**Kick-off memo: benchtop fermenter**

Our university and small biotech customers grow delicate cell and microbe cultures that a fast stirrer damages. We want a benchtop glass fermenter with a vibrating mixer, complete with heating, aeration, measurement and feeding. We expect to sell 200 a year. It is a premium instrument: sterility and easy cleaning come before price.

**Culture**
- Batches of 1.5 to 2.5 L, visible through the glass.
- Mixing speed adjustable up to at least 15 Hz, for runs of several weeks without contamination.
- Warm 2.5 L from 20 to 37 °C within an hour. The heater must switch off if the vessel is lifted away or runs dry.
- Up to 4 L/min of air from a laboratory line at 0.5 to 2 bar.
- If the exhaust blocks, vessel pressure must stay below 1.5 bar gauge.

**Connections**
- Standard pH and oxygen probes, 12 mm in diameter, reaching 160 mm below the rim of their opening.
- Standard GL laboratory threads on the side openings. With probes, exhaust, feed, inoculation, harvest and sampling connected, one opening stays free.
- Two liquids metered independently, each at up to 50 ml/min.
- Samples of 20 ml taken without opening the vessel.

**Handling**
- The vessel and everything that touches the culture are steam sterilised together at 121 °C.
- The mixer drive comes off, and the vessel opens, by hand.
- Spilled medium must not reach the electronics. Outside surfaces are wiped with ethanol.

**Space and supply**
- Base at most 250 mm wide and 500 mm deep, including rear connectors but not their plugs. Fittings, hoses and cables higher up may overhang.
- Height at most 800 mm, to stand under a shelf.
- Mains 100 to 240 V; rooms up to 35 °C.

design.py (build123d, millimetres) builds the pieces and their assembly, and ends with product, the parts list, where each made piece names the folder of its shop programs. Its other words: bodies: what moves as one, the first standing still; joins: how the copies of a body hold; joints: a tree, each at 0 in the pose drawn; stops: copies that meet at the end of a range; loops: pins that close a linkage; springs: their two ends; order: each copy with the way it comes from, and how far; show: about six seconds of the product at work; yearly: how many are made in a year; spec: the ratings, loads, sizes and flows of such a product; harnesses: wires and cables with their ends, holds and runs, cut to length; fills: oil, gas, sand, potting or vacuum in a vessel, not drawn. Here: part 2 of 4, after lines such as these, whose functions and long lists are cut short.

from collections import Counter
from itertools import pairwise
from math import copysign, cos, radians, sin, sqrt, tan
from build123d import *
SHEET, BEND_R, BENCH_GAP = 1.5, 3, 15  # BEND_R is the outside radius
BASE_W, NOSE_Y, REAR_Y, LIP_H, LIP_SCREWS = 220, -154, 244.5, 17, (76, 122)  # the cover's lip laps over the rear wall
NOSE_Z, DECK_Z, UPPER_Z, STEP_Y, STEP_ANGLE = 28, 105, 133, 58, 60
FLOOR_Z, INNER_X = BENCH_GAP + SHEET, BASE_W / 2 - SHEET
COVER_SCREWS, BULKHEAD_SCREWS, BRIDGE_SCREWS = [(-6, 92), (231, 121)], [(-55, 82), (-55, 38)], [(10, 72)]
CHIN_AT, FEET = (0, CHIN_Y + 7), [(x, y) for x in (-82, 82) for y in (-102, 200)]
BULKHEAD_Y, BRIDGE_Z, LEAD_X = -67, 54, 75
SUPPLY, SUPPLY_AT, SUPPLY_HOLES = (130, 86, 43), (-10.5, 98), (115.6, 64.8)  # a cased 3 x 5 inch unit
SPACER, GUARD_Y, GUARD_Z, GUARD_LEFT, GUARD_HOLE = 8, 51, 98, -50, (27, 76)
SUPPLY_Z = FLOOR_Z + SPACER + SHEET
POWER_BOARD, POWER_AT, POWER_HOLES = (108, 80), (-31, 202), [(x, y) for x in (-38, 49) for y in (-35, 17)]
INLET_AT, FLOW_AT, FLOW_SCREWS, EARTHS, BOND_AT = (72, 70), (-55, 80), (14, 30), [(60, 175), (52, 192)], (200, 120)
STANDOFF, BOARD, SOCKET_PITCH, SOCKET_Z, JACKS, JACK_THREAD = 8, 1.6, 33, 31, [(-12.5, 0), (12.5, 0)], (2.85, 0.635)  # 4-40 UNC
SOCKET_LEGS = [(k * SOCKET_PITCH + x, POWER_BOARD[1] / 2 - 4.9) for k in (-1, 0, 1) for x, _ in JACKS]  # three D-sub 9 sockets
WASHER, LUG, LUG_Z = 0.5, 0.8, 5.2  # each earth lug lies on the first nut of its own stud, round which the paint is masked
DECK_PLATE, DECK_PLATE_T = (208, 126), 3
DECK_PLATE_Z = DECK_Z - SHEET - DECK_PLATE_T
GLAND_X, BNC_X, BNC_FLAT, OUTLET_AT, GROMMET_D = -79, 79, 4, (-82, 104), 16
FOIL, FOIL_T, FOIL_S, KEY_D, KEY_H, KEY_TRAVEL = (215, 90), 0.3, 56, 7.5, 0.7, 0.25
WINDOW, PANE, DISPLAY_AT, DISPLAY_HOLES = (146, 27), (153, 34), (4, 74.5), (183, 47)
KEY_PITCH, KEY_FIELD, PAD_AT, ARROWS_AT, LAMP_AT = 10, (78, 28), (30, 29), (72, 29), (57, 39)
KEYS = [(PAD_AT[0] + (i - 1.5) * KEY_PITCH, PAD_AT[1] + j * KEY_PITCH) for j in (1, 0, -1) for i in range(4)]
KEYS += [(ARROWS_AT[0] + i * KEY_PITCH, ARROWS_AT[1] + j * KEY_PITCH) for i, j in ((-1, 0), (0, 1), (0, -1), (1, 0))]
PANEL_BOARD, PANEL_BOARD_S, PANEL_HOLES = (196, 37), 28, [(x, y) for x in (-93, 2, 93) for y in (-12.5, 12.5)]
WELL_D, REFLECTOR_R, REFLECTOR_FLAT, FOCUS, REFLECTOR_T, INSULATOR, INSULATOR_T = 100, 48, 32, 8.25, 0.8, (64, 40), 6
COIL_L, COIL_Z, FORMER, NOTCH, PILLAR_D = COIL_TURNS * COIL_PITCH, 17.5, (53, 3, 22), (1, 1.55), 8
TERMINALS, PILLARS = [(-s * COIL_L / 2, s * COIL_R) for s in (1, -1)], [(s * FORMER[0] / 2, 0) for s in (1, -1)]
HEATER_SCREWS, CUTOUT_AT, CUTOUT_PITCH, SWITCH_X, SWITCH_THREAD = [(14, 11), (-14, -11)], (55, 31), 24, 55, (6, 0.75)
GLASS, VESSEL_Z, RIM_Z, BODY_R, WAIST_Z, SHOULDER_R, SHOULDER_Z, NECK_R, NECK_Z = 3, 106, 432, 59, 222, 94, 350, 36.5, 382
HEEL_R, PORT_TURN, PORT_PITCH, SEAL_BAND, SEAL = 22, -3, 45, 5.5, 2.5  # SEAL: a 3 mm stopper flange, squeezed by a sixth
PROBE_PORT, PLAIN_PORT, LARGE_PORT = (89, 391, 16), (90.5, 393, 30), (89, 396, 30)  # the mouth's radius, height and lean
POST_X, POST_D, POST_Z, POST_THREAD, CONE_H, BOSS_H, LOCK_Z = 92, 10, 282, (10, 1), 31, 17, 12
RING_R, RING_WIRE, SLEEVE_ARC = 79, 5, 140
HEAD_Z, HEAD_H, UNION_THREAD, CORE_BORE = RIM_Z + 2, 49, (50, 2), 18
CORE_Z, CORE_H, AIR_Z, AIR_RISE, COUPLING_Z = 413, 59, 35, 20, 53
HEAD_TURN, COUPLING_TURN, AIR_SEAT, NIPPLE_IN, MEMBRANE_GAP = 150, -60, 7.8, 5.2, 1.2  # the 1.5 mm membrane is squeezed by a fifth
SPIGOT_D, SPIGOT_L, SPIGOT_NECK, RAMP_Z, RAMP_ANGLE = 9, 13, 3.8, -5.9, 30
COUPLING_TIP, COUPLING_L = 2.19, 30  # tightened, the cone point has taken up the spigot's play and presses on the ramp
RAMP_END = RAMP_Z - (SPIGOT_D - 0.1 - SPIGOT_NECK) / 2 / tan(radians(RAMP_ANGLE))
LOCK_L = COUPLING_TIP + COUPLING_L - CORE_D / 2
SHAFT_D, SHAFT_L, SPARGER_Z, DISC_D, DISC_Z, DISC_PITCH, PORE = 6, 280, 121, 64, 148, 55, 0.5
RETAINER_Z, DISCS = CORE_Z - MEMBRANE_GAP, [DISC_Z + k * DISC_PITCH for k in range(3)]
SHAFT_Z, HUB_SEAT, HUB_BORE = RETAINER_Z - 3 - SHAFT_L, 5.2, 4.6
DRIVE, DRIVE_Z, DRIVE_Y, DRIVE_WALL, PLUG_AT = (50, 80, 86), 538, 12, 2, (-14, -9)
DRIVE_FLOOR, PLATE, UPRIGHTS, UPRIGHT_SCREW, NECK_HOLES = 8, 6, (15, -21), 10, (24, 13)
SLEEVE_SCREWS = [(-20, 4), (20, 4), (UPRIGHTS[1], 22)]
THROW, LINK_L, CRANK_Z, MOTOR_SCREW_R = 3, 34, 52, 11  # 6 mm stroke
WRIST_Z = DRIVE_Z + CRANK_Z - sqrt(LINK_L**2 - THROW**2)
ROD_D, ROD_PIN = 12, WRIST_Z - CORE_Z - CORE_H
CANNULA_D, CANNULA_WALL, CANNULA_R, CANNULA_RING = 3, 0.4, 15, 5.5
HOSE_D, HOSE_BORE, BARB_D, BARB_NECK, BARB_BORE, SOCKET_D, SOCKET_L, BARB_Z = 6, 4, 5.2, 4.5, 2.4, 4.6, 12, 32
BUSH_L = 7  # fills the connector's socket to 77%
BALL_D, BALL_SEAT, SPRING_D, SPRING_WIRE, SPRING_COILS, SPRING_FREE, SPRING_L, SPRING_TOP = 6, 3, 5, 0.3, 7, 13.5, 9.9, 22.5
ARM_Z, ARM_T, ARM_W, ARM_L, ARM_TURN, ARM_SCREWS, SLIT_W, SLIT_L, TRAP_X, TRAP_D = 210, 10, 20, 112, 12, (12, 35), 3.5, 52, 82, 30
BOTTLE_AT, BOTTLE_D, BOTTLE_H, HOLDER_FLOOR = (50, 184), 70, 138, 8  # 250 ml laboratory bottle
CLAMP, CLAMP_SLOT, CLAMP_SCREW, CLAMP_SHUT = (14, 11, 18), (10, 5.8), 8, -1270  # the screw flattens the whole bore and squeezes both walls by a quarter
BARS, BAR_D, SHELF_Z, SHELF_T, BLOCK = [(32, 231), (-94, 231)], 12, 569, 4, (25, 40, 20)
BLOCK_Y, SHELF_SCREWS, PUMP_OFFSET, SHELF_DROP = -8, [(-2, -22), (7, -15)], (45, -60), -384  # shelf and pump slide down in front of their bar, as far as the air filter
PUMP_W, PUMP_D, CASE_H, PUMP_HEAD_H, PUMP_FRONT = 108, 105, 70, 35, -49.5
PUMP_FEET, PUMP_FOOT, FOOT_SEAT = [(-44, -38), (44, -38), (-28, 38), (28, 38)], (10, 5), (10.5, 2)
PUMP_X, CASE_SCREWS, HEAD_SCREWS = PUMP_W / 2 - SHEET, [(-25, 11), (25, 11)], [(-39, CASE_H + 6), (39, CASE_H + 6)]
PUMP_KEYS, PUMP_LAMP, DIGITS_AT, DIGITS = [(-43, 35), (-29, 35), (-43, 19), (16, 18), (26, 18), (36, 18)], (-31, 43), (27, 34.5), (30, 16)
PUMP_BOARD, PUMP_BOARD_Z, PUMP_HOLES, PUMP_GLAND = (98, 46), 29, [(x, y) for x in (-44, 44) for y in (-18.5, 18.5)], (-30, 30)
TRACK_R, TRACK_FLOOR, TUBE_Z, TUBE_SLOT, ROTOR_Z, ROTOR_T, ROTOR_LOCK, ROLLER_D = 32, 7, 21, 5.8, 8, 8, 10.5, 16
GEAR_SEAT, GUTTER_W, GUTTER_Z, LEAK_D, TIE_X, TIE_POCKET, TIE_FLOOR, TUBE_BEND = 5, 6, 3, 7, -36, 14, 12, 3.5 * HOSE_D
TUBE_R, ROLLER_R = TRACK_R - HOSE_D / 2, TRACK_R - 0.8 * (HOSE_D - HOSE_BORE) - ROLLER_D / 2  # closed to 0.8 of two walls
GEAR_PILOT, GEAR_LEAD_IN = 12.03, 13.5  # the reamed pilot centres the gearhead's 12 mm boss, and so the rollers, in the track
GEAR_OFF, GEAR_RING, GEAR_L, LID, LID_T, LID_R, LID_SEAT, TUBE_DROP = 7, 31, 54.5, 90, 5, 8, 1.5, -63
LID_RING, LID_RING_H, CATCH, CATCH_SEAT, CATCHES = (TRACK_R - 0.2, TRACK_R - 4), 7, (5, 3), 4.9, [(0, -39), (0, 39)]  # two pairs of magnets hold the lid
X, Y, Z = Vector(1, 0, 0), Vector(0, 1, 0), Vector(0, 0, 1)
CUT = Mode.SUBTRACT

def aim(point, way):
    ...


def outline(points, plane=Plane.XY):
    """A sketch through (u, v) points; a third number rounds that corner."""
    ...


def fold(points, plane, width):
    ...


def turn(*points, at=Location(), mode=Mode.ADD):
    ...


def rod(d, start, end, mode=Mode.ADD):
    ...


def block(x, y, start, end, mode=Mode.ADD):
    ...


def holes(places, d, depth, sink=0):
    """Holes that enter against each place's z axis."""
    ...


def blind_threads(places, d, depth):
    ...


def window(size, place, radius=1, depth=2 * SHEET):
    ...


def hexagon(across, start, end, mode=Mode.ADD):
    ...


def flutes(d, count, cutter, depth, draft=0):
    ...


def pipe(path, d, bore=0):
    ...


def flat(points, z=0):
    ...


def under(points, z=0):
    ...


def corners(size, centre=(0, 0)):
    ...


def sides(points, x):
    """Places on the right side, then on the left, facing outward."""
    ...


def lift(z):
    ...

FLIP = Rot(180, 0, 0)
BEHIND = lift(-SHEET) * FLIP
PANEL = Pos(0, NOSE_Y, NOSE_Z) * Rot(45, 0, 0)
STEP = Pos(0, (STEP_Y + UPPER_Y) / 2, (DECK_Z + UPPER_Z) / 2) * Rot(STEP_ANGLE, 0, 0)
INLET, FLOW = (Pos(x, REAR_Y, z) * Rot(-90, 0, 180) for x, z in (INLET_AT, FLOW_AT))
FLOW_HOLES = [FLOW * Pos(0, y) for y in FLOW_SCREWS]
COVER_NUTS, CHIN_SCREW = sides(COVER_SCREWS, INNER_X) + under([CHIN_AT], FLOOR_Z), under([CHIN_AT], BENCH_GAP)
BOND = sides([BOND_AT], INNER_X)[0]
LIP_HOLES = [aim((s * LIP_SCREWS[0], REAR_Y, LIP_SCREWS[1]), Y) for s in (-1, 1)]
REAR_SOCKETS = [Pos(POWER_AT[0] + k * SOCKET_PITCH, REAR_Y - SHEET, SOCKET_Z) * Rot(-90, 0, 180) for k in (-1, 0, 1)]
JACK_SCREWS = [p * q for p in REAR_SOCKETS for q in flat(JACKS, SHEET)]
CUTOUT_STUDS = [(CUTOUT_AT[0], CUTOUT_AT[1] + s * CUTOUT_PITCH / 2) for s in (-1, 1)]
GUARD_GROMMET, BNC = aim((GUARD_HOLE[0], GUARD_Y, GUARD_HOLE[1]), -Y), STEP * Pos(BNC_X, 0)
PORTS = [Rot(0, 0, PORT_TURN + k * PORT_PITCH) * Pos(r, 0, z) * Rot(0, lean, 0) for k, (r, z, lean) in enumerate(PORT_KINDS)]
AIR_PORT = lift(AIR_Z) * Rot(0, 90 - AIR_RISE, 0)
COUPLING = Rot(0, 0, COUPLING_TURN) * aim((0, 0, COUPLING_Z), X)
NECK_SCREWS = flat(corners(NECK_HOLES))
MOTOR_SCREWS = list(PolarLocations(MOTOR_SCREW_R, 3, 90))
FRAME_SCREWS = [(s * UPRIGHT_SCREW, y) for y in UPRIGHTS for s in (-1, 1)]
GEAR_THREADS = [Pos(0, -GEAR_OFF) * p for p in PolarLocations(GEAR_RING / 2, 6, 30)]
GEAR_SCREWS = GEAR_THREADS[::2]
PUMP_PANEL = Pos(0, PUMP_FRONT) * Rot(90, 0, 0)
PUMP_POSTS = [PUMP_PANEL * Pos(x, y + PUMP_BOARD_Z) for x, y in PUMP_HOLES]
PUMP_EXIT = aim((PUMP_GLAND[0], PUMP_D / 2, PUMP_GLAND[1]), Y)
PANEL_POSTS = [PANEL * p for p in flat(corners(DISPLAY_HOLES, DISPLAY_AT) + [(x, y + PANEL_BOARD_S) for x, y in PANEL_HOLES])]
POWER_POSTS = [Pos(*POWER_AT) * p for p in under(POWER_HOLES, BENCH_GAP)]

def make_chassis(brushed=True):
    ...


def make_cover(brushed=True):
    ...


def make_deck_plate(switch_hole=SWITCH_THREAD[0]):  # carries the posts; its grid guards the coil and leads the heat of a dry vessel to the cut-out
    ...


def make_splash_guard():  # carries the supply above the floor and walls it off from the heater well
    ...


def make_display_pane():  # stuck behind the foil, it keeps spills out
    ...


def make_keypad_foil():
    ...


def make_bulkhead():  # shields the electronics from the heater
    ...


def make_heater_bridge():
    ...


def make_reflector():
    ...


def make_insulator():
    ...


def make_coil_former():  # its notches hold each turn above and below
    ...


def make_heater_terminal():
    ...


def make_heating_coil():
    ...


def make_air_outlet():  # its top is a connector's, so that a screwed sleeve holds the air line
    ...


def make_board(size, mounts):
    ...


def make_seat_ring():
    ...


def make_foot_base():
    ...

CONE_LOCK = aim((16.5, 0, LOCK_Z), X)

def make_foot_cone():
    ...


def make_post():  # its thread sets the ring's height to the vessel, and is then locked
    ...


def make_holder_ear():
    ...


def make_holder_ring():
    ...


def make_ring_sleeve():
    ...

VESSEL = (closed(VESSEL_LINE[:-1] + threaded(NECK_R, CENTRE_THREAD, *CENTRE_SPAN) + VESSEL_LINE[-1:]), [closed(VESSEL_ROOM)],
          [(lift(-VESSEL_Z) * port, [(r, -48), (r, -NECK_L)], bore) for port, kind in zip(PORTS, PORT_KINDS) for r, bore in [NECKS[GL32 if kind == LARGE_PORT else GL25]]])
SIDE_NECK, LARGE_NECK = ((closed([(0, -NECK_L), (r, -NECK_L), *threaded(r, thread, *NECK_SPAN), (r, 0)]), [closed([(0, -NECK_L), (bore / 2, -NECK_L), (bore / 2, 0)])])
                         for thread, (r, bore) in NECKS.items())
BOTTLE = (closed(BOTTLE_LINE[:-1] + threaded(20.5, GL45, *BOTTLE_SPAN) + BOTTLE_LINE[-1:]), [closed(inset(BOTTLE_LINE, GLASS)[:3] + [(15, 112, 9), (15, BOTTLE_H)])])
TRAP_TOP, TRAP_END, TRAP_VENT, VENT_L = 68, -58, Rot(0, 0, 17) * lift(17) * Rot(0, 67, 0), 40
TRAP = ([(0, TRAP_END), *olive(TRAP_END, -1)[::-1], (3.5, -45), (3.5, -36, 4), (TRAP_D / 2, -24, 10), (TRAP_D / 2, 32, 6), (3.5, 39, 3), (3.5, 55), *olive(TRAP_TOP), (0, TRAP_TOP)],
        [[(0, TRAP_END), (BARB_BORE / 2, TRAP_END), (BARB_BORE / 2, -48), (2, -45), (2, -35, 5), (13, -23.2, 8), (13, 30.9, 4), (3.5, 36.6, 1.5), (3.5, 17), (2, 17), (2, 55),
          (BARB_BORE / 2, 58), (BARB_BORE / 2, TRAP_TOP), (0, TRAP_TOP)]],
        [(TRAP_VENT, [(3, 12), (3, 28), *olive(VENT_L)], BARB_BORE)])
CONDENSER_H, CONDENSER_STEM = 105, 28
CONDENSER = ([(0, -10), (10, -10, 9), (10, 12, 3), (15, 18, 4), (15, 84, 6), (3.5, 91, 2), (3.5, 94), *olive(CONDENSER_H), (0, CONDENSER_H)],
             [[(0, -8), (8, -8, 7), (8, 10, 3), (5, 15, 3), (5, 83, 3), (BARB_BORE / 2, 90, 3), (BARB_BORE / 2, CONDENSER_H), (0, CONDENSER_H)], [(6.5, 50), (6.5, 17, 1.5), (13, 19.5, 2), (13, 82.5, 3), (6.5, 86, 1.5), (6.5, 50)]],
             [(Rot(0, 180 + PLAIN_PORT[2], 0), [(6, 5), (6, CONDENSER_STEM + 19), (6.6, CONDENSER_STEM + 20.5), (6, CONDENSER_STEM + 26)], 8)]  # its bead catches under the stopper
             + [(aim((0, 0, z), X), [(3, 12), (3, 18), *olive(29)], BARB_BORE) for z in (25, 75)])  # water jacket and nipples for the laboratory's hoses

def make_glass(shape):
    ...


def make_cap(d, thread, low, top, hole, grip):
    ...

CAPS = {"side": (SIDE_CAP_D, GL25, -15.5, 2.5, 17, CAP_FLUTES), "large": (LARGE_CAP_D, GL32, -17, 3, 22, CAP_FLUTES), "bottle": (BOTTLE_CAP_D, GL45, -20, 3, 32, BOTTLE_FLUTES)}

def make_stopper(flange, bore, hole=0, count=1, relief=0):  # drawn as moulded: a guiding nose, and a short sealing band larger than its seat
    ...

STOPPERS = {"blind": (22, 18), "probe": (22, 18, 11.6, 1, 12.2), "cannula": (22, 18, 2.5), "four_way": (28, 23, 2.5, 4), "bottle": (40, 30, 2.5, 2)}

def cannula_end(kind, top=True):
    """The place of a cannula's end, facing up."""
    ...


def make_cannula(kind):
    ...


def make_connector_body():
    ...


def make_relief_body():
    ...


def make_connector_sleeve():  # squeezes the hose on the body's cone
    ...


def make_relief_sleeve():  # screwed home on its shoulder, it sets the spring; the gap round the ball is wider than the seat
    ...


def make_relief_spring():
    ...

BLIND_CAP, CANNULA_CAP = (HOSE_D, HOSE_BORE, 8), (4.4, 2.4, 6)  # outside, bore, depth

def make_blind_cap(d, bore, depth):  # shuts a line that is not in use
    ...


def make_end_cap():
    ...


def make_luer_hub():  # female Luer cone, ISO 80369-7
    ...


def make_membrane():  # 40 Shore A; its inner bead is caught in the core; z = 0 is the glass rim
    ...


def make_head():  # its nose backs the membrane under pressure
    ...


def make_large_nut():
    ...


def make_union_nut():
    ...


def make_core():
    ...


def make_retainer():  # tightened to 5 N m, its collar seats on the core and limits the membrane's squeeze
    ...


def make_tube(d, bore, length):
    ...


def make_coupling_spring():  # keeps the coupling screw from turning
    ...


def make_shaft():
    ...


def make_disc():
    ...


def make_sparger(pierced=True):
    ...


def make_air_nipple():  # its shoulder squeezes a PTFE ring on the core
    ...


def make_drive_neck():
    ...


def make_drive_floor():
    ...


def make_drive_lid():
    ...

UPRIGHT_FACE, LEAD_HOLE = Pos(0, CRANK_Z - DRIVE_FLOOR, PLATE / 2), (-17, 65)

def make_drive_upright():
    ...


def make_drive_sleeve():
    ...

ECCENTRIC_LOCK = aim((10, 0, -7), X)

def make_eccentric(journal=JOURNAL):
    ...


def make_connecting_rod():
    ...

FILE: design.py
def make_drive_rod():  # wherever the crank has stopped, the coupling screw meets the ramp and draws the core up to the shoulder
    r, top, spigot, neck = ROD_D / 2 - 0.03, ROD_PIN + 7, SPIGOT_D / 2 - 0.05, SPIGOT_NECK / 2
    with BuildPart() as plunger:
        turn((0, -SPIGOT_L), (spigot - 1, -SPIGOT_L), (spigot, 1 - SPIGOT_L), (spigot, RAMP_END), (neck, RAMP_Z), (neck, -3.5), (spigot, -3.5), (spigot, 0), (r, 0), (r, top), (0, top))
        block(ROD_D, 5.6, ROD_PIN - 8, top, CUT)
        holes([aim((0, r, ROD_PIN), Y)], 3.98, ROD_D)
    return plunger.part


# Sampling arm, clamps, bottle holder

ARM_HOLES = [aim((x, -ARM_W / 2, 0), -Y) for x in ARM_SCREWS]


def arm_outline():
    with BuildSketch(mode=Mode.PRIVATE) as sketch:
        with Locations(((ARM_L - 13) / 2, 0)):
            RectangleRounded(ARM_L + 13, ARM_W, 4)
        with Locations((TRAP_X, 0)):
            Circle(TRAP_D / 2 + 4.5)
        fillet(sketch.vertices().sort_by_distance((TRAP_X, 0))[:4], 8)
    return sketch.sketch


def make_trap_arm():
    with BuildPart() as arm:
        extrude(arm_outline(), ARM_T / 2, both=True)
        with BuildSketch():
            SlotOverall(2 * SLIT_L, SLIT_W)
            Circle(POST_D / 2)
            with Locations((TRAP_X + 0.3, 0)):
                Circle(TRAP_D / 2 + 0.3)
        extrude(amount=ARM_T, both=True, mode=CUT)
        holes(ARM_HOLES, 3, ARM_W)
        holes(ARM_HOLES, 3.4, ARM_W / 2, sink=6.8)
        holes([aim((ARM_L, 0, 0), X)], 5, 18)
    return arm.part


def make_tube_clamp():
    with BuildPart() as clamp:
        with BuildSketch(Plane.XZ):
            with Locations((0, 3)):
                RectangleRounded(CLAMP[0], CLAMP[2], 2)
            RectangleRounded(*CLAMP_SLOT, 2, mode=CUT)
        extrude(amount=CLAMP[1] / 2, both=True)
        holes([lift(12)], CLAMP_SCREW, 12)
    return clamp.part


def make_bottle_holder():
    with BuildPart() as holder:
        turn((0, 3), (10.05, 3), (10.05, 0), (38, 0), (38, 36), (BOTTLE_D / 2 + 0.7, 36), (BOTTLE_D / 2 + 0.7, HOLDER_FLOOR), (0, HOLDER_FLOOR))
    return holder.part


# Pumps and their stands

BAR_L = SHELF_Z - FLOOR_Z - 0.5


def make_rear_bar():  # 12 mm laboratory rod
    with BuildPart() as bar:
        rod(BAR_D, 0, BAR_L)
        blind_threads([FLIP], 6, 14)
    return bar.part


BLOCK_LOCK = aim((0, BLOCK_Y + BLOCK[1] / 2, -BLOCK[2] / 2), Y)


def make_shelf_block():
    with BuildPart() as clamp:
        with BuildSketch(), Locations((0, BLOCK_Y)):
            RectangleRounded(*BLOCK[:2], 1)
        extrude(amount=-BLOCK[2])
        Hole(BAR_D / 2 + 0.05)
        blind_threads(flat(SHELF_SCREWS), 4, 9)
        holes([BLOCK_LOCK], 5, 8)
    return clamp.part


FOOT_SEATS = [Pos(*PUMP_OFFSET) * p for p in flat(PUMP_FEET, SHELF_T)]


def make_shelf():
    with BuildPart() as shelf:
        with BuildSketch(), Locations(PUMP_OFFSET):
            RectangleRounded(PUMP_W, PUMP_D, 3)
        extrude(amount=SHELF_T)
        holes(flat(SHELF_SCREWS, SHELF_T), 4.5, SHELF_T)
        holes(FOOT_SEATS, *FOOT_SEAT)  # the pump's feet stand in these
    return shelf.part


def pump_openings(face):
    holes([face * p for p in flat(PUMP_KEYS)], 7, SHEET)
    holes([face * Pos(*PUMP_LAMP)], 3.4, SHEET)
    window((DIGITS[0] + 1, DIGITS[1] + 1), face * Pos(*DIGITS_AT), 0.5)


def make_pump_case():
    with BuildPart() as case:
        fold([(PUMP_FRONT, CASE_H), (PUMP_FRONT, 0, BEND_R), (PUMP_D / 2, 0, BEND_R), (PUMP_D / 2, CASE_H)], Plane.YZ, 2 * PUMP_X)
        for s in (-1, 1):
            window((10, 68), Pos(s * PUMP_X, 0))
        fold([(-PUMP_X, 18), (-PUMP_X, 0, BEND_R), (PUMP_X, 0, BEND_R), (PUMP_X, 18)], Plane.XZ, 64)
        holes(sides(CASE_SCREWS, PUMP_X) + PUMP_POSTS, 4.2, SHEET)
        holes([PUMP_EXIT], 12.3, SHEET)
        pump_openings(PUMP_PANEL)
    return case.part


def make_pump_foil():
    with BuildPart() as foil:
        with Locations((0, PUMP_BOARD_Z)):
            block(2 * PUMP_X - 1, 43, 0, FOIL_T)
        pump_openings(lift(FOIL_T))
    return foil.part


def make_pump_side(slotted=False):
    height = CASE_H + PUMP_HEAD_H
    with BuildPart() as side:
        with BuildSketch(), Locations((0, height / 2)):
            RectangleRounded(PUMP_D, height, 1)
        extrude(amount=SHEET)
        holes(flat(CASE_SCREWS + HEAD_SCREWS, SHEET), 3.4, SHEET)
        for y in (-TUBE_R, TUBE_R) * slotted:
            window((9, 2 * (PUMP_HEAD_H - TIE_FLOOR + 1)), Pos(y, height), 4)
    return side.part


PUMP_HEAD_HOLES = sides([(y, z - CASE_H) for y, z in HEAD_SCREWS], PUMP_X)
KEY_HOLE, LEAK_HOLE = (aim((0, PUMP_D / 2, z), Y) for z in (ROTOR_Z + ROTOR_LOCK, GUTTER_Z + LEAK_D / 2 - 1))


def make_pump_head():
    with BuildPart() as head:
        block(2 * PUMP_X, PUMP_D, 0, PUMP_HEAD_H)
        rod(2 * TRACK_R, GUTTER_Z, PUMP_HEAD_H, CUT)
        rod(2 * (TRACK_R - GUTTER_W), GUTTER_Z, TRACK_FLOOR)  # what a split tube spills runs round this island and out at the back
        holes([LEAK_HOLE], LEAK_D, 24)
        window((LID + 0.6, LID + 0.6), lift(PUMP_HEAD_H), LID_R, LID_SEAT)
        for y in (-TUBE_R, TUBE_R):  # the tube's ties stop against the mouths of the slots, and it bends down in the pockets
            with Locations((-PUMP_X / 2, y)):
                block(PUMP_X, TUBE_SLOT, TUBE_Z - HOSE_D / 2, PUMP_HEAD_H, CUT)
            window((2 * (PUMP_X + TIE_X), TIE_POCKET), Pos(-PUMP_X, y, PUMP_HEAD_H), 3, PUMP_HEAD_H - TIE_FLOOR)
        holes([FLIP], GEAR_PILOT, TRACK_FLOOR, sink=GEAR_LEAD_IN)
        with Locations(*[lift(TRACK_FLOOR) * p for p in GEAR_SCREWS]):
            CounterBoreHole(1.7, 3, TRACK_FLOOR - GEAR_SEAT)
        holes(flat(CATCHES, PUMP_HEAD_H - LID_SEAT), CATCH_SEAT, CATCH[1])
        blind_threads(PUMP_HEAD_HOLES, 3, 8)
        holes([KEY_HOLE], 4.5, 22)
    return head.part


def make_pump_lid():
    with BuildPart() as lid:
        with BuildSketch():
            RectangleRounded(LID, LID, LID_R)
        extrude(amount=LID_T)
        with BuildSketch():  # this ring centres the lid and keeps the tube on the rollers
            Circle(LID_RING[0])
            Circle(LID_RING[1], mode=CUT)
        extrude(amount=-LID_RING_H)
        holes(under(CATCHES), CATCH_SEAT, CATCH[1])
    return lid.part


ROLLERS = list(PolarLocations(ROLLER_R, 3, 30))


def make_rotor():  # the flattened tube cannot pass its rim
    r = TRACK_R - 1.5
    with BuildPart() as rotor:
        turn((3, 0), (r, 0), (r, ROTOR_T - 0.5), (r - 0.5, ROTOR_T), (10, ROTOR_T), (10, 14.5), (9.5, 15), (3, 15))
        holes([lift(ROTOR_T) * p for p in ROLLERS], 4, ROTOR_T)
        holes([aim((0, 10, ROTOR_LOCK), Y)], 4, 9)
    return rotor.part


def make_roller():
    with BuildPart() as roller:
        rod(ROLLER_D, 0.1, 9.9)
        chamfer(roller.edges().group_by(Axis.Z)[-1], 0.4)
        Hole(2.55)
    return roller.part


# Bought parts

def make_button_screw(d, length):  # ISO 7380
    head, height, key = {3: (5.7, 1.65, 2), 4: (7.6, 2.2, 2.5), 6: (10.5, 3.3, 4)}[d]
    with BuildPart() as screw:
        turn((0, -length), (d / 2, -length), (d / 2, 0), (head / 2, 0), (head / 2, 0.4 * height, 0.4 * height), (0.4 * d, height), (0, height))
        hexagon(key, 0.4 * height, height, CUT)
    return screw.part


def make_countersunk_screw(d, length):  # ISO 10642
    with BuildPart() as screw:
        turn((0, -length), (d / 2, -length), (d / 2, -0.62 * d), (1.12 * d, 0), (0, 0))
        hexagon(d / 2 + 0.5, -0.4 * d, 0, CUT)
    return screw.part


def make_cap_screw(d, length, head, shoulder=(0, 0)):  # ISO 4762, or a shoulder screw
    with BuildPart() as screw:
        rod(d, -length, 0)
        if shoulder[1]:
            rod(shoulder[0], 0, shoulder[1])
        rod(head, shoulder[1], shoulder[1] + d)
        hexagon(3, shoulder[1] + 1.8, shoulder[1] + d, CUT)
    return screw.part


def make_pin(d, length, key=0, cone=0):  # dowel, stud, magnet, pad or set screw
    with BuildPart() as pin:
        rod(d, 0, length)
        if cone:
            chamfer(pin.edges().sort_by(Axis.Z)[0], cone)
        if key:
            hexagon(key, -2.3, 0, CUT)
    return pin.part


def make_thumb_screw(d, length, head, height, cone=0):
    point = [(0.5, -length)] if cone else []
    with BuildPart() as screw:
        turn((0, -length), *point, (d / 2, (d / 2 - 0.5) * tan(radians(cone)) - length), (d / 2, 0), (head / 2, 0, 0.8), (head / 2, height, 1.2), (0, height))
        flutes(head, 16, 1.5, 0.3)
    return screw.part


def make_nut(d, across, height):
    with BuildPart() as nut:
        hexagon(across, 0, height)
        Hole(d / 2)
    return nut.part


def make_clinch_nut(d, shank, body):
    with BuildPart() as nut:
        rod(body, 0, d / 2)
        rod(shank, -0.9, 0)
        Hole(d / 2)
    return nut.part


def make_round(*profile):
    with BuildPart() as unit:
        turn(*profile)
    return unit.part


def make_filter(d, tip):  # tip: radii at the end and the root of each spigot
    return make_round((1.2, 0), (tip[0], 0), (tip[1], 9), (4, 9), (d / 2, 11.5, 1), (d / 2, 14.5, 1), (4, 17), (tip[1], 17), (tip[0], 26), (1.2, 26))


def make_gland():
    with BuildPart() as gland:
        turn((0, -8), (6, -8), (6, 5.5), (8.3, 5.5), (8.3, 17, 4), (6, 22), (0, 22))
        hexagon(15, 0, 3.5)
        Hole(2.6)
    return gland.part


def make_tie_mount():
    with BuildPart() as mount:
        block(19, 19, 0, 1.5)
        block(6, 10, 0, 4.5)
        block(6, 5, 1.5, 3.2, CUT)
    return mount.part


def make_hose_tie():
    with BuildPart() as tie:
        rod(HOSE_D + 1.8, -1.25, 1.25)
        with Locations((HOSE_D / 2 + 2, 0)):
            Box(3.6, 5, 4.7)
        Hole(HOSE_D / 2 - 0.1)
    return tie.part


def make_rear_socket():  # D-sub 9, angled, on the board's edge
    with BuildPart() as socket:
        block(30.8, 12.8, -11.5, 0)
        extrude(outline([(-8.5, 4, 2.5), (-7.1, -4, 2.5), (7.1, -4, 2.5), (8.5, 4, 2.5)]), 6)
        holes(flat(JACKS), JACK_THREAD[0], 6)
    return socket.part


def make_jack_screw():
    with BuildPart() as screw:
        hexagon(5, 0, 4.5)
        rod(JACK_THREAD[0], -6, 0)
        holes([lift(4.5)], JACK_THREAD[0], 3.5)
    return screw.part


def make_bnc_socket():
    with BuildPart() as socket:
        turn((0, -10), (4.75, -10), (4.75, 0), (6.35, 0), (6.35, 2), (4.8, 2), (4.8, 13), (0, 13))
        with Locations((0, BNC_FLAT + 0.9)):
            block(10, 2, -10, 0, CUT)
    return socket.part


def make_power_supply():
    with BuildPart() as supply:
        block(*SUPPLY[:2], 0, SUPPLY[2])
        with Locations((SUPPLY[0] / 2, 0)):
            block(34, SUPPLY[1], 20, SUPPLY[2], CUT)  # terminal step
        holes(under(corners(SUPPLY_HOLES)), 3, 5.5)
    return supply.part


def make_mains_inlet():  # IEC 60320 C14, with fuse drawer and rocker
    with BuildPart() as inlet:
        block(31, 51.5, 0, 3)
        block(26.8, 46.8, -24, 0)
        extrude(outline([(-14.4, -SHEET - 0.1), (-13, -8), (13, -8), (14.4, -SHEET - 0.1)], Plane.XZ), 4, both=True)
        with Locations((0, 14)):
            block(18, 12.5, 3, 5.5)
        with Locations((0, -13.5)):
            block(24, 16.5, -14, 3, CUT)
            with Locations((-7, -2), (7, -2), (0, 2)):
                block(2, 4, -14, 0)
    return inlet.part


def make_flow_controller():
    with BuildPart() as unit:
        with Locations((0, 13)):
            block(25, 50, -65, 0)
        rod(BARB_D, -75, 14)
        Hole(1.25)
        holes([Pos(0, y) for y in FLOW_SCREWS], 4, 8)
    return unit.part


def make_cutout():
    with BuildPart() as cutout:
        block(8, CUTOUT_PITCH + 8, 0, 0.7)
        rod(16, 0, 11)
        with GridLocations(0, CUTOUT_PITCH, 1, 2):
            Hole(1.7)
    return cutout.part


def make_display():
    with BuildPart() as display:
        block(190, 54, -BOARD, 0)
        block(166, 41, 0, STANDOFF - SHEET - 0.3)
        holes(flat(corners(DISPLAY_HOLES)), 3.4, BOARD)
    return display.part


def make_digits():
    with BuildPart() as digits:
        block(*DIGITS, 0, STANDOFF)
    return digits.part


def make_key():
    with BuildPart() as key:
        block(6, 6, 0, 3.5)
        holes([lift(3.5)], 3.6, 2.5 + KEY_TRAVEL)
    return key.part


def make_mixer_motor():
    with BuildPart() as motor:
        turn((0, -27), (21.5, -27, 2), (21.5, 0), (4.9, 0), (4.9, 2), (3.03, 2), (3.03, -6), (0, -6))
        holes(MOTOR_SCREWS, 3, 5)
    return motor.part


def make_gear_motor():
    with BuildPart() as motor:
        with Locations((0, -GEAR_OFF)):
            rod(37, -26.5, 0)
            block(35, 35, -GEAR_L, -26.5)
        holes(GEAR_THREADS, 3, 6)
        rod(12, 0, 6)
        holes([lift(6)], 6.06, 12)
    return motor.part


def make_motor_shaft():  # 6 mm D shaft, its flat to +y
    with BuildPart() as shaft:
        rod(6, -5.9, 21)
        with Locations((0, 3.5)):
            block(6, 2, 9, 21, CUT)
    return shaft.part


def make_hose(path):
    with BuildPart() as hose:
        pipe(path, HOSE_D, HOSE_BORE)
    return hose.part


# Places

def spot(place, z=0):
    return (place * lift(z)).position


def way(place):
    return place.z_axis.direction


def run(*points):
    """A hose's line: its two ends, and between them corners as (point, radius)."""
    first, *bends, last = points
    return FilletPolyline(first, *[p for p, _ in bends], last, radius=[r for _, r in bends])


def pump_tube(head, delivery, suction):
    """Round the track, out through both slots and down the pump's side."""
    local = lambda x, y: spot(head * Pos(x, y, TUBE_Z))
    legs = [run(local(0, y), (local(TUBE_DROP, y), TUBE_BEND), *rest) for y, rest in ((-TUBE_R, delivery), (TUBE_R, suction))]
    return legs[0] + ThreePointArc(local(0, -TUBE_R), local(TUBE_R, 0), local(0, TUBE_R)) + legs[1]


POSTS = [Rot(0, 0, a) * Pos(POST_X, 0, DECK_Z) for a in (0, 180)]
CONES = [p * Rot(0, 0, -20) for p in POSTS]
HEATER = lift(BRIDGE_Z + INSULATOR_T)
SWITCH, CUTOUT = Pos(SWITCH_X, 0, DECK_PLATE_Z), Pos(*CUTOUT_AT, DECK_PLATE_Z) * FLIP
PLUNGER_H = VESSEL_Z + HEEL_R + 1.5 - sqrt((HEEL_R + 1.5)**2 - (SWITCH_X - BODY_R + HEEL_R)**2) - DECK_PLATE_Z  # pressed in by the vessel's heel
CORE = lift(CORE_Z) * Rot(0, 0, HEAD_TURN)
NIPPLE = CORE * AIR_PORT * lift(AIR_SEAT - NIPPLE_IN)
COUPLING_HEAD = CORE * COUPLING * lift(COUPLING_TIP + COUPLING_L)
BOX = lift(DRIVE_Z)
UPRIGHT_PLACES = [Pos(0, y, DRIVE_Z + DRIVE_FLOOR) * Rot(90, 0, 0) for y in UPRIGHTS]
MOTOR = UPRIGHT_PLACES[0] * UPRIGHT_FACE * lift(-PLATE)
CRANK_PIN, WRIST = Pos(THROW, 0, DRIVE_Z + CRANK_Z) * Rot(90, 0, 0), lift(WRIST_Z) * Rot(90, 0, 0)
DRIVE_SOCKET = Pos(*PLUG_AT, DRIVE_Z + DRIVE[2])
GLANDS_AT_STEP, OUTLET = STEP * Pos(GLAND_X, 0), Pos(*OUTLET_AT, UPPER_Z)
ARM = Pos(POST_X, 0, ARM_Z + ARM_T / 2) * Rot(0, 0, ARM_TURN)
TRAP_PLACE = ARM * Pos(TRAP_X, 0)
TRAP_SCREW = TRAP_PLACE * aim((TRAP_D / 2 + 16, 0, 0), X)
BOTTLE_MOUTH = Pos(*BOTTLE_AT, UPPER_Z + HOLDER_FLOOR + BOTTLE_H) * Rot(0, 0, 25)
CONDENSER_PLACE = PORTS[3] * lift(CONDENSER_STEM) * Rot(0, -PLAIN_PORT[2], 0)
STANDS = flat(BARS, SHELF_Z)
PUMPS = [p * Pos(*PUMP_OFFSET, SHELF_T - FOOT_SEAT[1] + PUMP_FOOT[1]) for p in STANDS]
PUMP_HEADS = [p * lift(CASE_H) for p in PUMPS]
PUMP_FACES = [p * PUMP_PANEL * lift(-STANDOFF) for p in PUMPS]
AXLES = [p * lift(ROTOR_Z + ROTOR_T) * r for p in PUMP_HEADS for r in ROLLERS]
GLANDS = [GLANDS_AT_STEP] + [p * PUMP_EXIT for p in PUMPS]
STANDOFFS = POWER_POSTS + PANEL_POSTS + [p * q for p in PUMPS for q in PUMP_POSTS]
SUPPLY_TOP = SUPPLY_Z + SUPPLY[2]
TIES = flat([(GUARD_HOLE[0], 75), (20, 128), (-25, 128)], SUPPLY_TOP) + flat([(-LEAD_X, 0)], BRIDGE_Z) + flat([(90, 135)], FLOOR_Z) + under([(-LEAD_X, -18), (LEAD_X, -18)], DECK_PLATE_Z)
TIES += [PANEL * Pos(15, 62, -STANDOFF - BOARD) * Rot(180, 0, 90)]
TIED_TO = ["Power supply-1"] * 3 + ["Heater bridge-1", "Chassis-1"] + ["Deck plate-1"] * 2 + ["Display-1"]
STUDS = [*flat(EARTHS, BENCH_GAP), BOND * FLIP]

SAMPLE, SPARE_A, FEED, SPARE_B = (PORTS[1] * p * Rot(0, 0, a) for p, a in zip(PolarLocations(CANNULA_RING, 4), (0, -130, 0, 40)))
INOCULATION = PORTS[2] * Rot(0, 0, -148)
DIP, VENT = (BOTTLE_MOUTH * p for p in PolarLocations(CANNULA_RING, 2))
CONNECTORS = [p * cannula_end(kind) * lift(-SOCKET_L) for p, kind in ((SAMPLE, "sample"), (FEED, "feed"), (DIP, "dip"), (SPARE_B, "spare"), (INOCULATION, "inoculation"), (SPARE_A, "spare"))]
SPIGOTS, RELIEF = [p * lift(50) for p in CONNECTORS], CONNECTORS[5]
HUB = VENT * cannula_end("vent") * lift(-6)
TRAP_IN, TRAP_OUT, TRAP_AIR = TRAP_PLACE * lift(TRAP_TOP), TRAP_PLACE * lift(TRAP_END) * FLIP, TRAP_PLACE * TRAP_VENT * lift(VENT_L)
VENT_FILTER, EXHAUST_FILTER, AIR_FILTER = aim(spot(TRAP_AIR, 31), (0.2, 1, 0.1)) * lift(8), aim((-24, 89, 517), Y), OUTLET * lift(36)
EXHAUST, VALVE_RISE = CONDENSER_PLACE * lift(CONDENSER_H), 34
CHECK_VALVE = AIR_FILTER * lift(VALVE_RISE)  # keeps the broth off the inlet filter
DROPS = [[head * Pos(TUBE_DROP, y, 0) * FLIP for y in (-TUBE_R, TUBE_R)] for head in PUMP_HEADS]
SAMPLE_TOP = (spot(SPIGOTS[0], 15), Vector(228, 166, 480))
HOSES = {
    "Sample hose": run(spot(SPIGOTS[0], -17), (SAMPLE_TOP[0], 25), (SAMPLE_TOP[1], 40), ((256, 146, 356), 65), (spot(TRAP_IN, 30), 30), spot(TRAP_IN, -8)),
    "Vent hose": run(spot(TRAP_AIR, -8), (spot(VENT_FILTER, -8), 14), spot(VENT_FILTER, 8)),
    "Drain hose": Line(spot(TRAP_OUT, -8), spot(TRAP_OUT, 87)),
    "Exhaust hose": run(spot(EXHAUST, -8), (spot(EXHAUST, 20), 12), (spot(EXHAUST_FILTER, -26), 16), spot(EXHAUST_FILTER, 8)),
    "Outlet hose": Line(spot(OUTLET, 12), spot(AIR_FILTER, 8)),
    "Filter hose": Line(spot(AIR_FILTER, 18), spot(CHECK_VALVE, 8)),
    "Feed tube": pump_tube(PUMP_HEADS[0], [(spot(DROPS[0][0], 86), TUBE_BEND), (spot(SPIGOTS[1], 62), 30), spot(SPIGOTS[1], -17)],
                           [(spot(DROPS[0][1], 200), 60), (spot(SPIGOTS[2], 35), 30), spot(SPIGOTS[2], -17)]),  # suction side
    "Spare tube": pump_tube(PUMP_HEADS[1], *[[spot(drop, 50)] for drop in DROPS[1]])}  # the second pump stands by, unconnected
CLAMPS = [Location(Plane(point, x_dir=along.cross(knob), z_dir=along.cross(knob).cross(along))) for point, along, knob in (
    ((SAMPLE_TOP[0] + SAMPLE_TOP[1]) / 2, SAMPLE_TOP[1] - SAMPLE_TOP[0], Vector(-0.3, 1, 0.7)), (spot(TRAP_AIR, 17), way(TRAP_AIR), Vector(-0.4, 1, -0.9)),
    (spot(TRAP_OUT, 53), Z, Vector(1, -0.7, 0)))]
HOSE_TIES = {"Exhaust hose-1": [EXHAUST * lift(-6), EXHAUST_FILTER * lift(5)], "Filter hose-1": [AIR_FILTER * lift(21), CHECK_VALVE * lift(5)],
             **{tube: [head * Pos(TIE_X - 1.25, y, TUBE_Z) * Rot(0, -90, 0) for y in (-TUBE_R, TUBE_R)] for tube, head in zip(("Feed tube-1", "Spare tube-1"), PUMP_HEADS)},
             "Outlet hose-1": [AIR_FILTER * lift(5)]}  # a screwed sleeve holds its lower end

if __name__ == "__main__":
    m3x8, m4x8, sunk_m3x14 = make_button_screw(3, 8), make_button_screw(4, 8), make_countersunk_screw(3, 14)
    clinch_m3, clinch_m4, nut_m4, set_screw = make_clinch_nut(3, 4.2, 6.3), make_clinch_nut(4, 5.4, 7.9), make_nut(4, 7, 3.2), make_pin(4, -8, 2)
    motor_shaft, lamp = make_motor_shaft(), make_round((0, 0), (2.2, 0), (2.2, 5), (1.5, 5), (1.5, 9.5, 1.4), (0, 9.5))
    stopper = {kind: make_stopper(*sizes) for kind, sizes in STOPPERS.items()}

    def at(piece, places, *inner):
        """Copies of a piece at each place; with further places, at each of these within it."""
        return [p * q * piece for p in places for q in inner or [Location()]]

    assembly = Compound(children=[
        Location() * make_chassis(),  # Chassis-1
        Location() * make_cover(),  # Cover-1
        lift(DECK_PLATE_Z) * make_deck_plate(),  # Deck plate-1
        Location() * make_bulkhead(),  # Bulkhead-1
        Location() * make_heater_bridge(),  # Heater bridge-1
        *at(clinch_m4, COVER_NUTS, BEHIND),  # Cover nut
        *at(clinch_m4, sides(BULKHEAD_SCREWS, INNER_X), BEHIND),  # Bulkhead nut
        *at(clinch_m4, sides(BRIDGE_SCREWS, INNER_X), BEHIND),  # Bridge nut
        *at(m4x8, sides(COVER_SCREWS, BASE_W / 2) + CHIN_SCREW),  # Cover screw
        *at(m4x8, sides(BULKHEAD_SCREWS + BRIDGE_SCREWS, BASE_W / 2)),  # Side screw
        *at(clinch_m4, LIP_HOLES, BEHIND),  # Lip nut
        *at(m4x8, LIP_HOLES, lift(SHEET)),  # Lip screw
        *at(clinch_m4, flat(FEET, FLOOR_Z)),  # Foot nut
        *at(make_round((2.15, 0), (10, 0), (8.5, -15, 1), (4.5, -15), (4.5, -4.2), (2.15, -4.2)), flat(FEET, BENCH_GAP)),  # Rubber foot
        *at(m4x8, under(FEET, BENCH_GAP - 4.2)),  # Foot screw
        *at(make_tube(4.2, 3, STANDOFF), STANDOFFS, FLIP),  # Standoff
        *at(m3x8, STANDOFFS, FLIP * lift(STANDOFF + BOARD)),  # Board screw
        *at(make_pin(4, 12), STUDS),  # Earth stud
        *at(make_tube(8, 4.3, WASHER), STUDS, lift(SHEET), lift(LUG_Z + LUG)),  # Toothed washer
        *at(nut_m4, STUDS, lift(SHEET + WASHER), lift(LUG_Z + LUG + WASHER)),  # Earth nut
        *at(make_tube(6, 3.2, SPACER), flat(corners(SUPPLY_HOLES, SUPPLY_AT), FLOOR_Z)),  # Supply spacer
        Location() * make_splash_guard(),  # Splash guard-1
        *at(make_round((6, 2), (10.5, 2, 1), (10.5, 0), (8, 0), (8, -SHEET), (9, -SHEET), (7.8, -4.5), (6, -4.5)), [*flat(BARS, UPPER_Z), GUARD_GROMMET]),  # Grommet
        Pos(*SUPPLY_AT, SUPPLY_Z) * make_power_supply(),  # Power supply-1
        *at(make_button_screw(3, 16), under(corners(SUPPLY_HOLES, SUPPLY_AT), BENCH_GAP)),  # Supply screw
        *at(make_tie_mount(), TIES),  # Tie mount
        INLET * make_mains_inlet(),  # Mains inlet-1
        FLOW * lift(-SHEET) * make_flow_controller(),  # Flow controller-1
        *at(m4x8, FLOW_HOLES),  # Controller screw
        Pos(*POWER_AT, BENCH_GAP + STANDOFF) * make_board(POWER_BOARD, POWER_HOLES + SOCKET_LEGS),  # Power board-1
        *at(make_rear_socket(), REAR_SOCKETS),  # Rear socket
        *at(make_jack_screw(), JACK_SCREWS),  # Jack screw

        PANEL * Pos(0, PANEL_BOARD_S, -STANDOFF - BOARD) * make_board(PANEL_BOARD, PANEL_HOLES),  # Panel board-1
        *at(make_key(), [PANEL], *flat(KEYS, -STANDOFF)),  # Panel key
        *at(make_pin(3.5, 7.5), [PANEL], *flat(KEYS, 1 - STANDOFF)),  # Panel key stem
        PANEL * Pos(*DISPLAY_AT, -STANDOFF) * make_display(),  # Display-1
        PANEL * Pos(*DISPLAY_AT, -SHEET) * make_display_pane(),  # Display pane-1
        PANEL * make_keypad_foil(),  # Keypad foil-1
        *at(lamp, [PANEL * Pos(*LAMP_AT, -STANDOFF)] + [p * Pos(*PUMP_LAMP) for p in PUMP_FACES]),  # Lamp
        *at(make_gland(), GLANDS),  # Cable gland
        *at(make_nut(12, 17, 4), GLANDS, BEHIND),  # Gland nut
        BNC * make_bnc_socket(),  # BNC socket-1
        BNC * BEHIND * make_nut(9.5, 13, 2.5),  # BNC nut-1
        BNC * make_round((4.8, 4), (7, 4), (7, 16), (5, 17), (5, 24), (2.5, 32), (0, 32), (0, 13), (4.8, 13)),  # BNC plug-1
        OUTLET * make_air_outlet(),  # Air outlet-1
        OUTLET * BEHIND * make_nut(8, 13, 4),  # Outlet nut-1
        lift(BRIDGE_Z) * make_insulator(),  # Insulator-1
        HEATER * lift(REFLECTOR_T) * make_reflector(),  # Reflector-1
        *at(make_heater_terminal(), [HEATER], *flat(TERMINALS)),  # Heater terminal
        *at(nut_m4, under(TERMINALS, BRIDGE_Z), lift(0), lift(4)),  # Terminal nut
        HEATER * lift(COIL_Z) * make_heating_coil(),  # Heating coil-1
        HEATER * lift(COIL_Z) * make_coil_former(),  # Coil former-1
        *at(make_tube(7, 3.2, WASHER), [HEATER], *flat(HEATER_SCREWS, REFLECTOR_T)),  # Wave washer
        *at(make_button_screw(3, 12), [HEATER], *flat(HEATER_SCREWS, REFLECTOR_T + WASHER)),  # Heater screw
        *at(clinch_m3, under(HEATER_SCREWS, BRIDGE_Z - SHEET)),  # Heater nut
        CUTOUT * make_cutout(),  # Thermal cut-out-1
        *at(make_pin(3, 10), under(CUTOUT_STUDS, DECK_Z - SHEET)),  # Cut-out stud
        *at(make_nut(3, 5.5, 2.4), under(CUTOUT_STUDS, DECK_PLATE_Z - 0.7)),  # Cut-out nut
        SWITCH * make_round((0, -20), (5.5, -20), (5.5, 0), (3, 0), (3, 9), (1.53, 9), (1.53, -6), (0, -6)),  # Vessel switch-1
        SWITCH * make_round((0, -4), (1.5, -4), (1.5, PLUNGER_H, 1.45), (0, PLUNGER_H)),  # Switch plunger-1
        *at(make_foot_base(), POSTS),  # Foot base
        *at(make_button_screw(6, 12), [p * BEHIND * lift(DECK_PLATE_T) for p in POSTS] + under(BARS, BENCH_GAP)),  # Bolt
        *at(make_foot_cone(), CONES),  # Foot cone
        *at(set_screw, CONES, CONE_LOCK),  # Cone screw
        *at(make_post(), POSTS, lift(CONE_H)),  # Post
        *at(make_holder_ear(), [lift(POST_Z)], Rot(0, 0, 0), Rot(0, 0, 180)),  # Holder ear
        *at(m4x8, POSTS, lift(POST_Z - DECK_Z + SHEET)),  # Ear screw
        lift(POST_Z - RING_WIRE / 2) * make_holder_ring(),  # Holder ring-1
        *at(make_ring_sleeve(), [lift(POST_Z - RING_WIRE / 2)], Rot(0, 0, 0), Rot(0, 0, 180)),  # Ring sleeve
        lift(DECK_Z) * make_seat_ring(),  # Seat ring-1
        lift(VESSEL_Z) * make_glass(VESSEL),  # Vessel-1
        *at(make_glass(SIDE_NECK), PORTS[:1] + PORTS[2:]),  # Side neck
        PORTS[1] * make_glass(LARGE_NECK),  # Large neck-1
        *at(stopper["probe"], [PORTS[0], PORTS[4], PORTS[3]]),  # Probe stopper
        *at(stopper["cannula"], [PORTS[2], PORTS[5]]),  # Cannula stopper
        *at(stopper["blind"], PORTS[6:]),  # Blind stopper
        PORTS[1] * stopper["four_way"],  # Four-way stopper-1
        *at(make_cap(*CAPS["side"]), PORTS[:1] + PORTS[2:]),  # Side cap
        PORTS[1] * make_cap(*CAPS["large"]),  # Large cap-1
        PORTS[0] * make_round((0, -160), (6, -160, 2), (6, 8), (9, 8), (9, 66), (8, 67), (8, 92, 1), (4.5, 92), (3, 110), (0, 110)),  # Oxygen probe-1
        PORTS[4] * make_round((0, -160), (6, -160, 5), (6, 8), (7, 8), (7, 26), (6, 26), (6, 36), (0, 36)),  # pH probe-1
        PORTS[4] * make_round((6, 28), (9, 28), (9, 40), (7.5, 41), (9, 44), (9, 58), (8, 59), (8.5, 60), (8.5, 72), (6.5, 74), (6.5, 92), (4, 98), (0, 98), (0, 36), (6, 36)),  # pH plug-1
        PORTS[5] * make_cannula("harvest"),  # Harvest cannula-1
        INOCULATION * make_cannula("inoculation"),  # Inoculation cannula-1
        SAMPLE * make_cannula("sample"),  # Sample cannula-1
        FEED * make_cannula("feed"),  # Feed cannula-1
        *at(make_cannula("spare"), [SPARE_A, SPARE_B]),  # Spare cannula
        DIP * make_cannula("dip"),  # Dip cannula-1
        VENT * make_cannula("vent"),  # Vent cannula-1
        *at(make_tube(5, CANNULA_D, BUSH_L), CONNECTORS, lift((SOCKET_L - BUSH_L) / 2)),  # Connector seal
        *at(make_connector_body(), CONNECTORS[:5]),  # Connector body
        *at(make_connector_sleeve(), [p * lift(24) for p in CONNECTORS[:4]] + [OUTLET * lift(3)]),  # Connector sleeve
        CONNECTORS[3] * lift(BARB_Z + 9) * make_blind_cap(*BLIND_CAP),  # Blind cap-1
        CONNECTORS[4] * lift(BARB_Z) * make_end_cap(),  # End cap-1
        PORTS[5] * cannula_end("harvest") * make_blind_cap(*CANNULA_CAP),  # Cannula cap-1
        RELIEF * make_relief_body(),  # Relief body-1
        RELIEF * lift(BARB_Z + sqrt(BALL_D**2 - BALL_SEAT**2) / 2) * Sphere(BALL_D / 2),  # Relief ball-1
        RELIEF * lift(24 + SPRING_TOP - SPRING_L) * make_relief_spring(),  # Relief spring-1
        RELIEF * lift(24) * make_relief_sleeve(),  # Relief sleeve-1
        CONDENSER_PLACE * make_glass(CONDENSER),  # Condenser-1
        *at(make_filter(50, (2.1, 2.4)), [EXHAUST_FILTER, AIR_FILTER]),  # Gas filter
        CHECK_VALVE * make_filter(13, (2.1, 2.4)),  # Check valve-1
        *at(make_filter(29, (1.98, 2.25)), [VENT_FILTER, HUB * lift(8.3)]),  # Vent filter
        HUB * make_luer_hub(),  # Luer hub-1
        lift(RIM_Z) * make_membrane(),  # Membrane-1
        lift(HEAD_Z) * Rot(0, 0, HEAD_TURN) * make_head(),  # Head-1
        lift(RIM_Z) * make_large_nut(),  # Large nut-1
        lift(HEAD_Z + HEAD_H) * make_union_nut(),  # Union nut-1
        CORE * make_core(),  # Core-1
        NIPPLE * make_air_nipple(),  # Air nipple-1
        NIPPLE * lift(NIPPLE_IN) * make_tube(7.8, 5.1, 1),  # Nipple washer-1
        COUPLING_HEAD * make_thumb_screw(4, COUPLING_L, 16, 3.5, cone=RAMP_ANGLE),  # Coupling screw-1
        COUPLING_HEAD * lift(-LOCK_L) * make_coupling_spring(),  # Coupling spring-1
        lift(RETAINER_Z) * make_retainer(),  # Retainer-1
        lift(SHAFT_Z) * make_shaft(),  # Shaft-1
        *at(make_disc(), [lift(z) for z in DISCS]),  # Disc
        lift(SPARGER_Z) * make_sparger(),  # Sparger-1
        lift(HEAD_Z + HEAD_H) * make_drive_neck(),  # Drive neck-1
        *at(make_tube(16.03, ROD_D, 12), [lift(HEAD_Z + HEAD_H), lift(DRIVE_Z - 12)]),  # Guide bush
        BOX * make_drive_floor(),  # Drive floor-1
        *at(make_cap_screw(4, 16, 7), [BOX * lift(DRIVE_FLOOR)], *NECK_SCREWS),  # Neck screw
        *at(make_drive_upright(), UPRIGHT_PLACES),  # Drive upright
        BOX * lift(DRIVE[2] - PLATE) * make_drive_lid(),  # Drive lid-1
        *at(sunk_m3x14, [BOX], *under(FRAME_SCREWS), *flat(FRAME_SCREWS, DRIVE[2])),  # Frame screw
        BOX * make_drive_sleeve(),  # Drive sleeve-1
        *at(m3x8, [BOX], *sides(SLEEVE_SCREWS, DRIVE[0] / 2)),  # Sleeve screw
        UPRIGHT_PLACES[0] * Pos(*LEAD_HOLE, -4) * make_tube(7.2, 5, 8),  # Lead grommet-1
        MOTOR * make_mixer_motor(),  # Mixer motor-1
        MOTOR * Rot(0, 0, -90) * motor_shaft,  # Mixer motor shaft-1
        *at(make_countersunk_screw(3, 10), [MOTOR * lift(PLATE)], *MOTOR_SCREWS),  # Motor screw
        CRANK_PIN * make_eccentric(),  # Eccentric-1
        CRANK_PIN * ECCENTRIC_LOCK * lift(-2.5) * set_screw,  # Eccentric screw-1
        CRANK_PIN * lift(-2.5) * make_tube(17.9, 15, 5),  # Bearing inner ring-1
        CRANK_PIN * lift(-2.5) * make_tube(24, 18, 5),  # Bearing outer ring-1
        Location(Plane(spot(CRANK_PIN), x_dir=spot(WRIST) - spot(CRANK_PIN), z_dir=-Y)) * make_connecting_rod(),  # Connecting rod-1
        WRIST * lift(-2) * make_tube(8.03, 4.04, 4),  # Wrist bush-1
        WRIST * lift(-6) * make_pin(4, 12),  # Wrist pin-1
        lift(CORE_Z + CORE_H) * make_drive_rod(),  # Drive rod-1
        DRIVE_SOCKET * make_round((0, -8), (6, -8), (6, 0), (7.5, 0), (7.5, 2), (6, 2), (6, 10), (0, 10)),  # Drive socket-1
        DRIVE_SOCKET * make_round((6, 2.5), (7.25, 2.5), (7.25, 12), (6.5, 12), (6.5, 30), (3.5, 36), (0, 36), (0, 10), (6, 10)),  # Drive plug-1
        ARM * make_trap_arm(),  # Trap arm-1
        *at(make_countersunk_screw(3, 20), [ARM], *ARM_HOLES),  # Arm screw
        TRAP_PLACE * make_glass(TRAP),  # Sampling trap-1
        TRAP_SCREW * make_thumb_screw(5, 16, 15, 12),  # Trap screw-1
        *at(make_tube_clamp(), CLAMPS),  # Tube clamp
        *at(make_thumb_screw(CLAMP_SCREW, 16, 12, 4), CLAMPS, lift(HOSE_D / 2 + 16)),  # Clamp screw
        Pos(*BOTTLE_AT, UPPER_Z) * make_bottle_holder(),  # Bottle holder-1
        Pos(*BOTTLE_AT, UPPER_Z) * make_pin(20, 3),  # Magnet-1
        BOTTLE_MOUTH * lift(-BOTTLE_H) * make_glass(BOTTLE),  # Bottle-1
        BOTTLE_MOUTH * stopper["bottle"],  # Bottle stopper-1
        BOTTLE_MOUTH * make_cap(*CAPS["bottle"]),  # Bottle cap-1
        *at(make_rear_bar(), flat(BARS, FLOOR_Z)),  # Rear bar
        *at(make_shelf_block(), STANDS),  # Shelf block
        *at(make_thumb_screw(5, 10, 20, 8), STANDS, BLOCK_LOCK * lift(4)),  # Block screw
        *at(make_shelf(), STANDS),  # Shelf
        *at(make_button_screw(4, 10), STANDS, *flat(SHELF_SCREWS, SHELF_T)),  # Shelf screw
        *at(make_pump_case(), PUMPS),  # Pump case
        *at(make_pin(PUMP_FOOT[0], -PUMP_FOOT[1]), PUMPS, *flat(PUMP_FEET)),  # Pump foot
        *at(clinch_m3, PUMPS, *[p * BEHIND for p in sides(CASE_SCREWS, PUMP_X)]),  # Case nut
        *at(make_pump_side(), PUMPS, Location(Plane.YZ.offset(PUMP_X))),  # Pump side
        *at(make_pump_side(True), PUMPS, Location(Plane.YZ.offset(-PUMP_W / 2))),  # Pump slotted side
        *at(m3x8, PUMPS, *sides(CASE_SCREWS + HEAD_SCREWS, PUMP_W / 2)),  # Pump screw
        *at(make_pump_foil(), PUMPS, PUMP_PANEL),  # Pump foil
        *at(make_board(PUMP_BOARD, PUMP_HOLES), PUMP_FACES, Pos(0, PUMP_BOARD_Z, -BOARD)),  # Pump board
        *at(make_key(), PUMP_FACES, *flat(PUMP_KEYS)),  # Pump key
        *at(make_round((0, 1), (1.75, 1), (1.75, 5), (3.1, 5), (3.1, 10.5, 0.8), (0, 10.5)), PUMP_FACES, *flat(PUMP_KEYS)),  # Pump button
        *at(make_digits(), PUMP_FACES, Pos(*DIGITS_AT)),  # Pump display
        *at(make_pump_head(), PUMP_HEADS),  # Pump head
        *at(make_pump_lid(), PUMP_HEADS, lift(PUMP_HEAD_H - LID_SEAT)),  # Pump lid
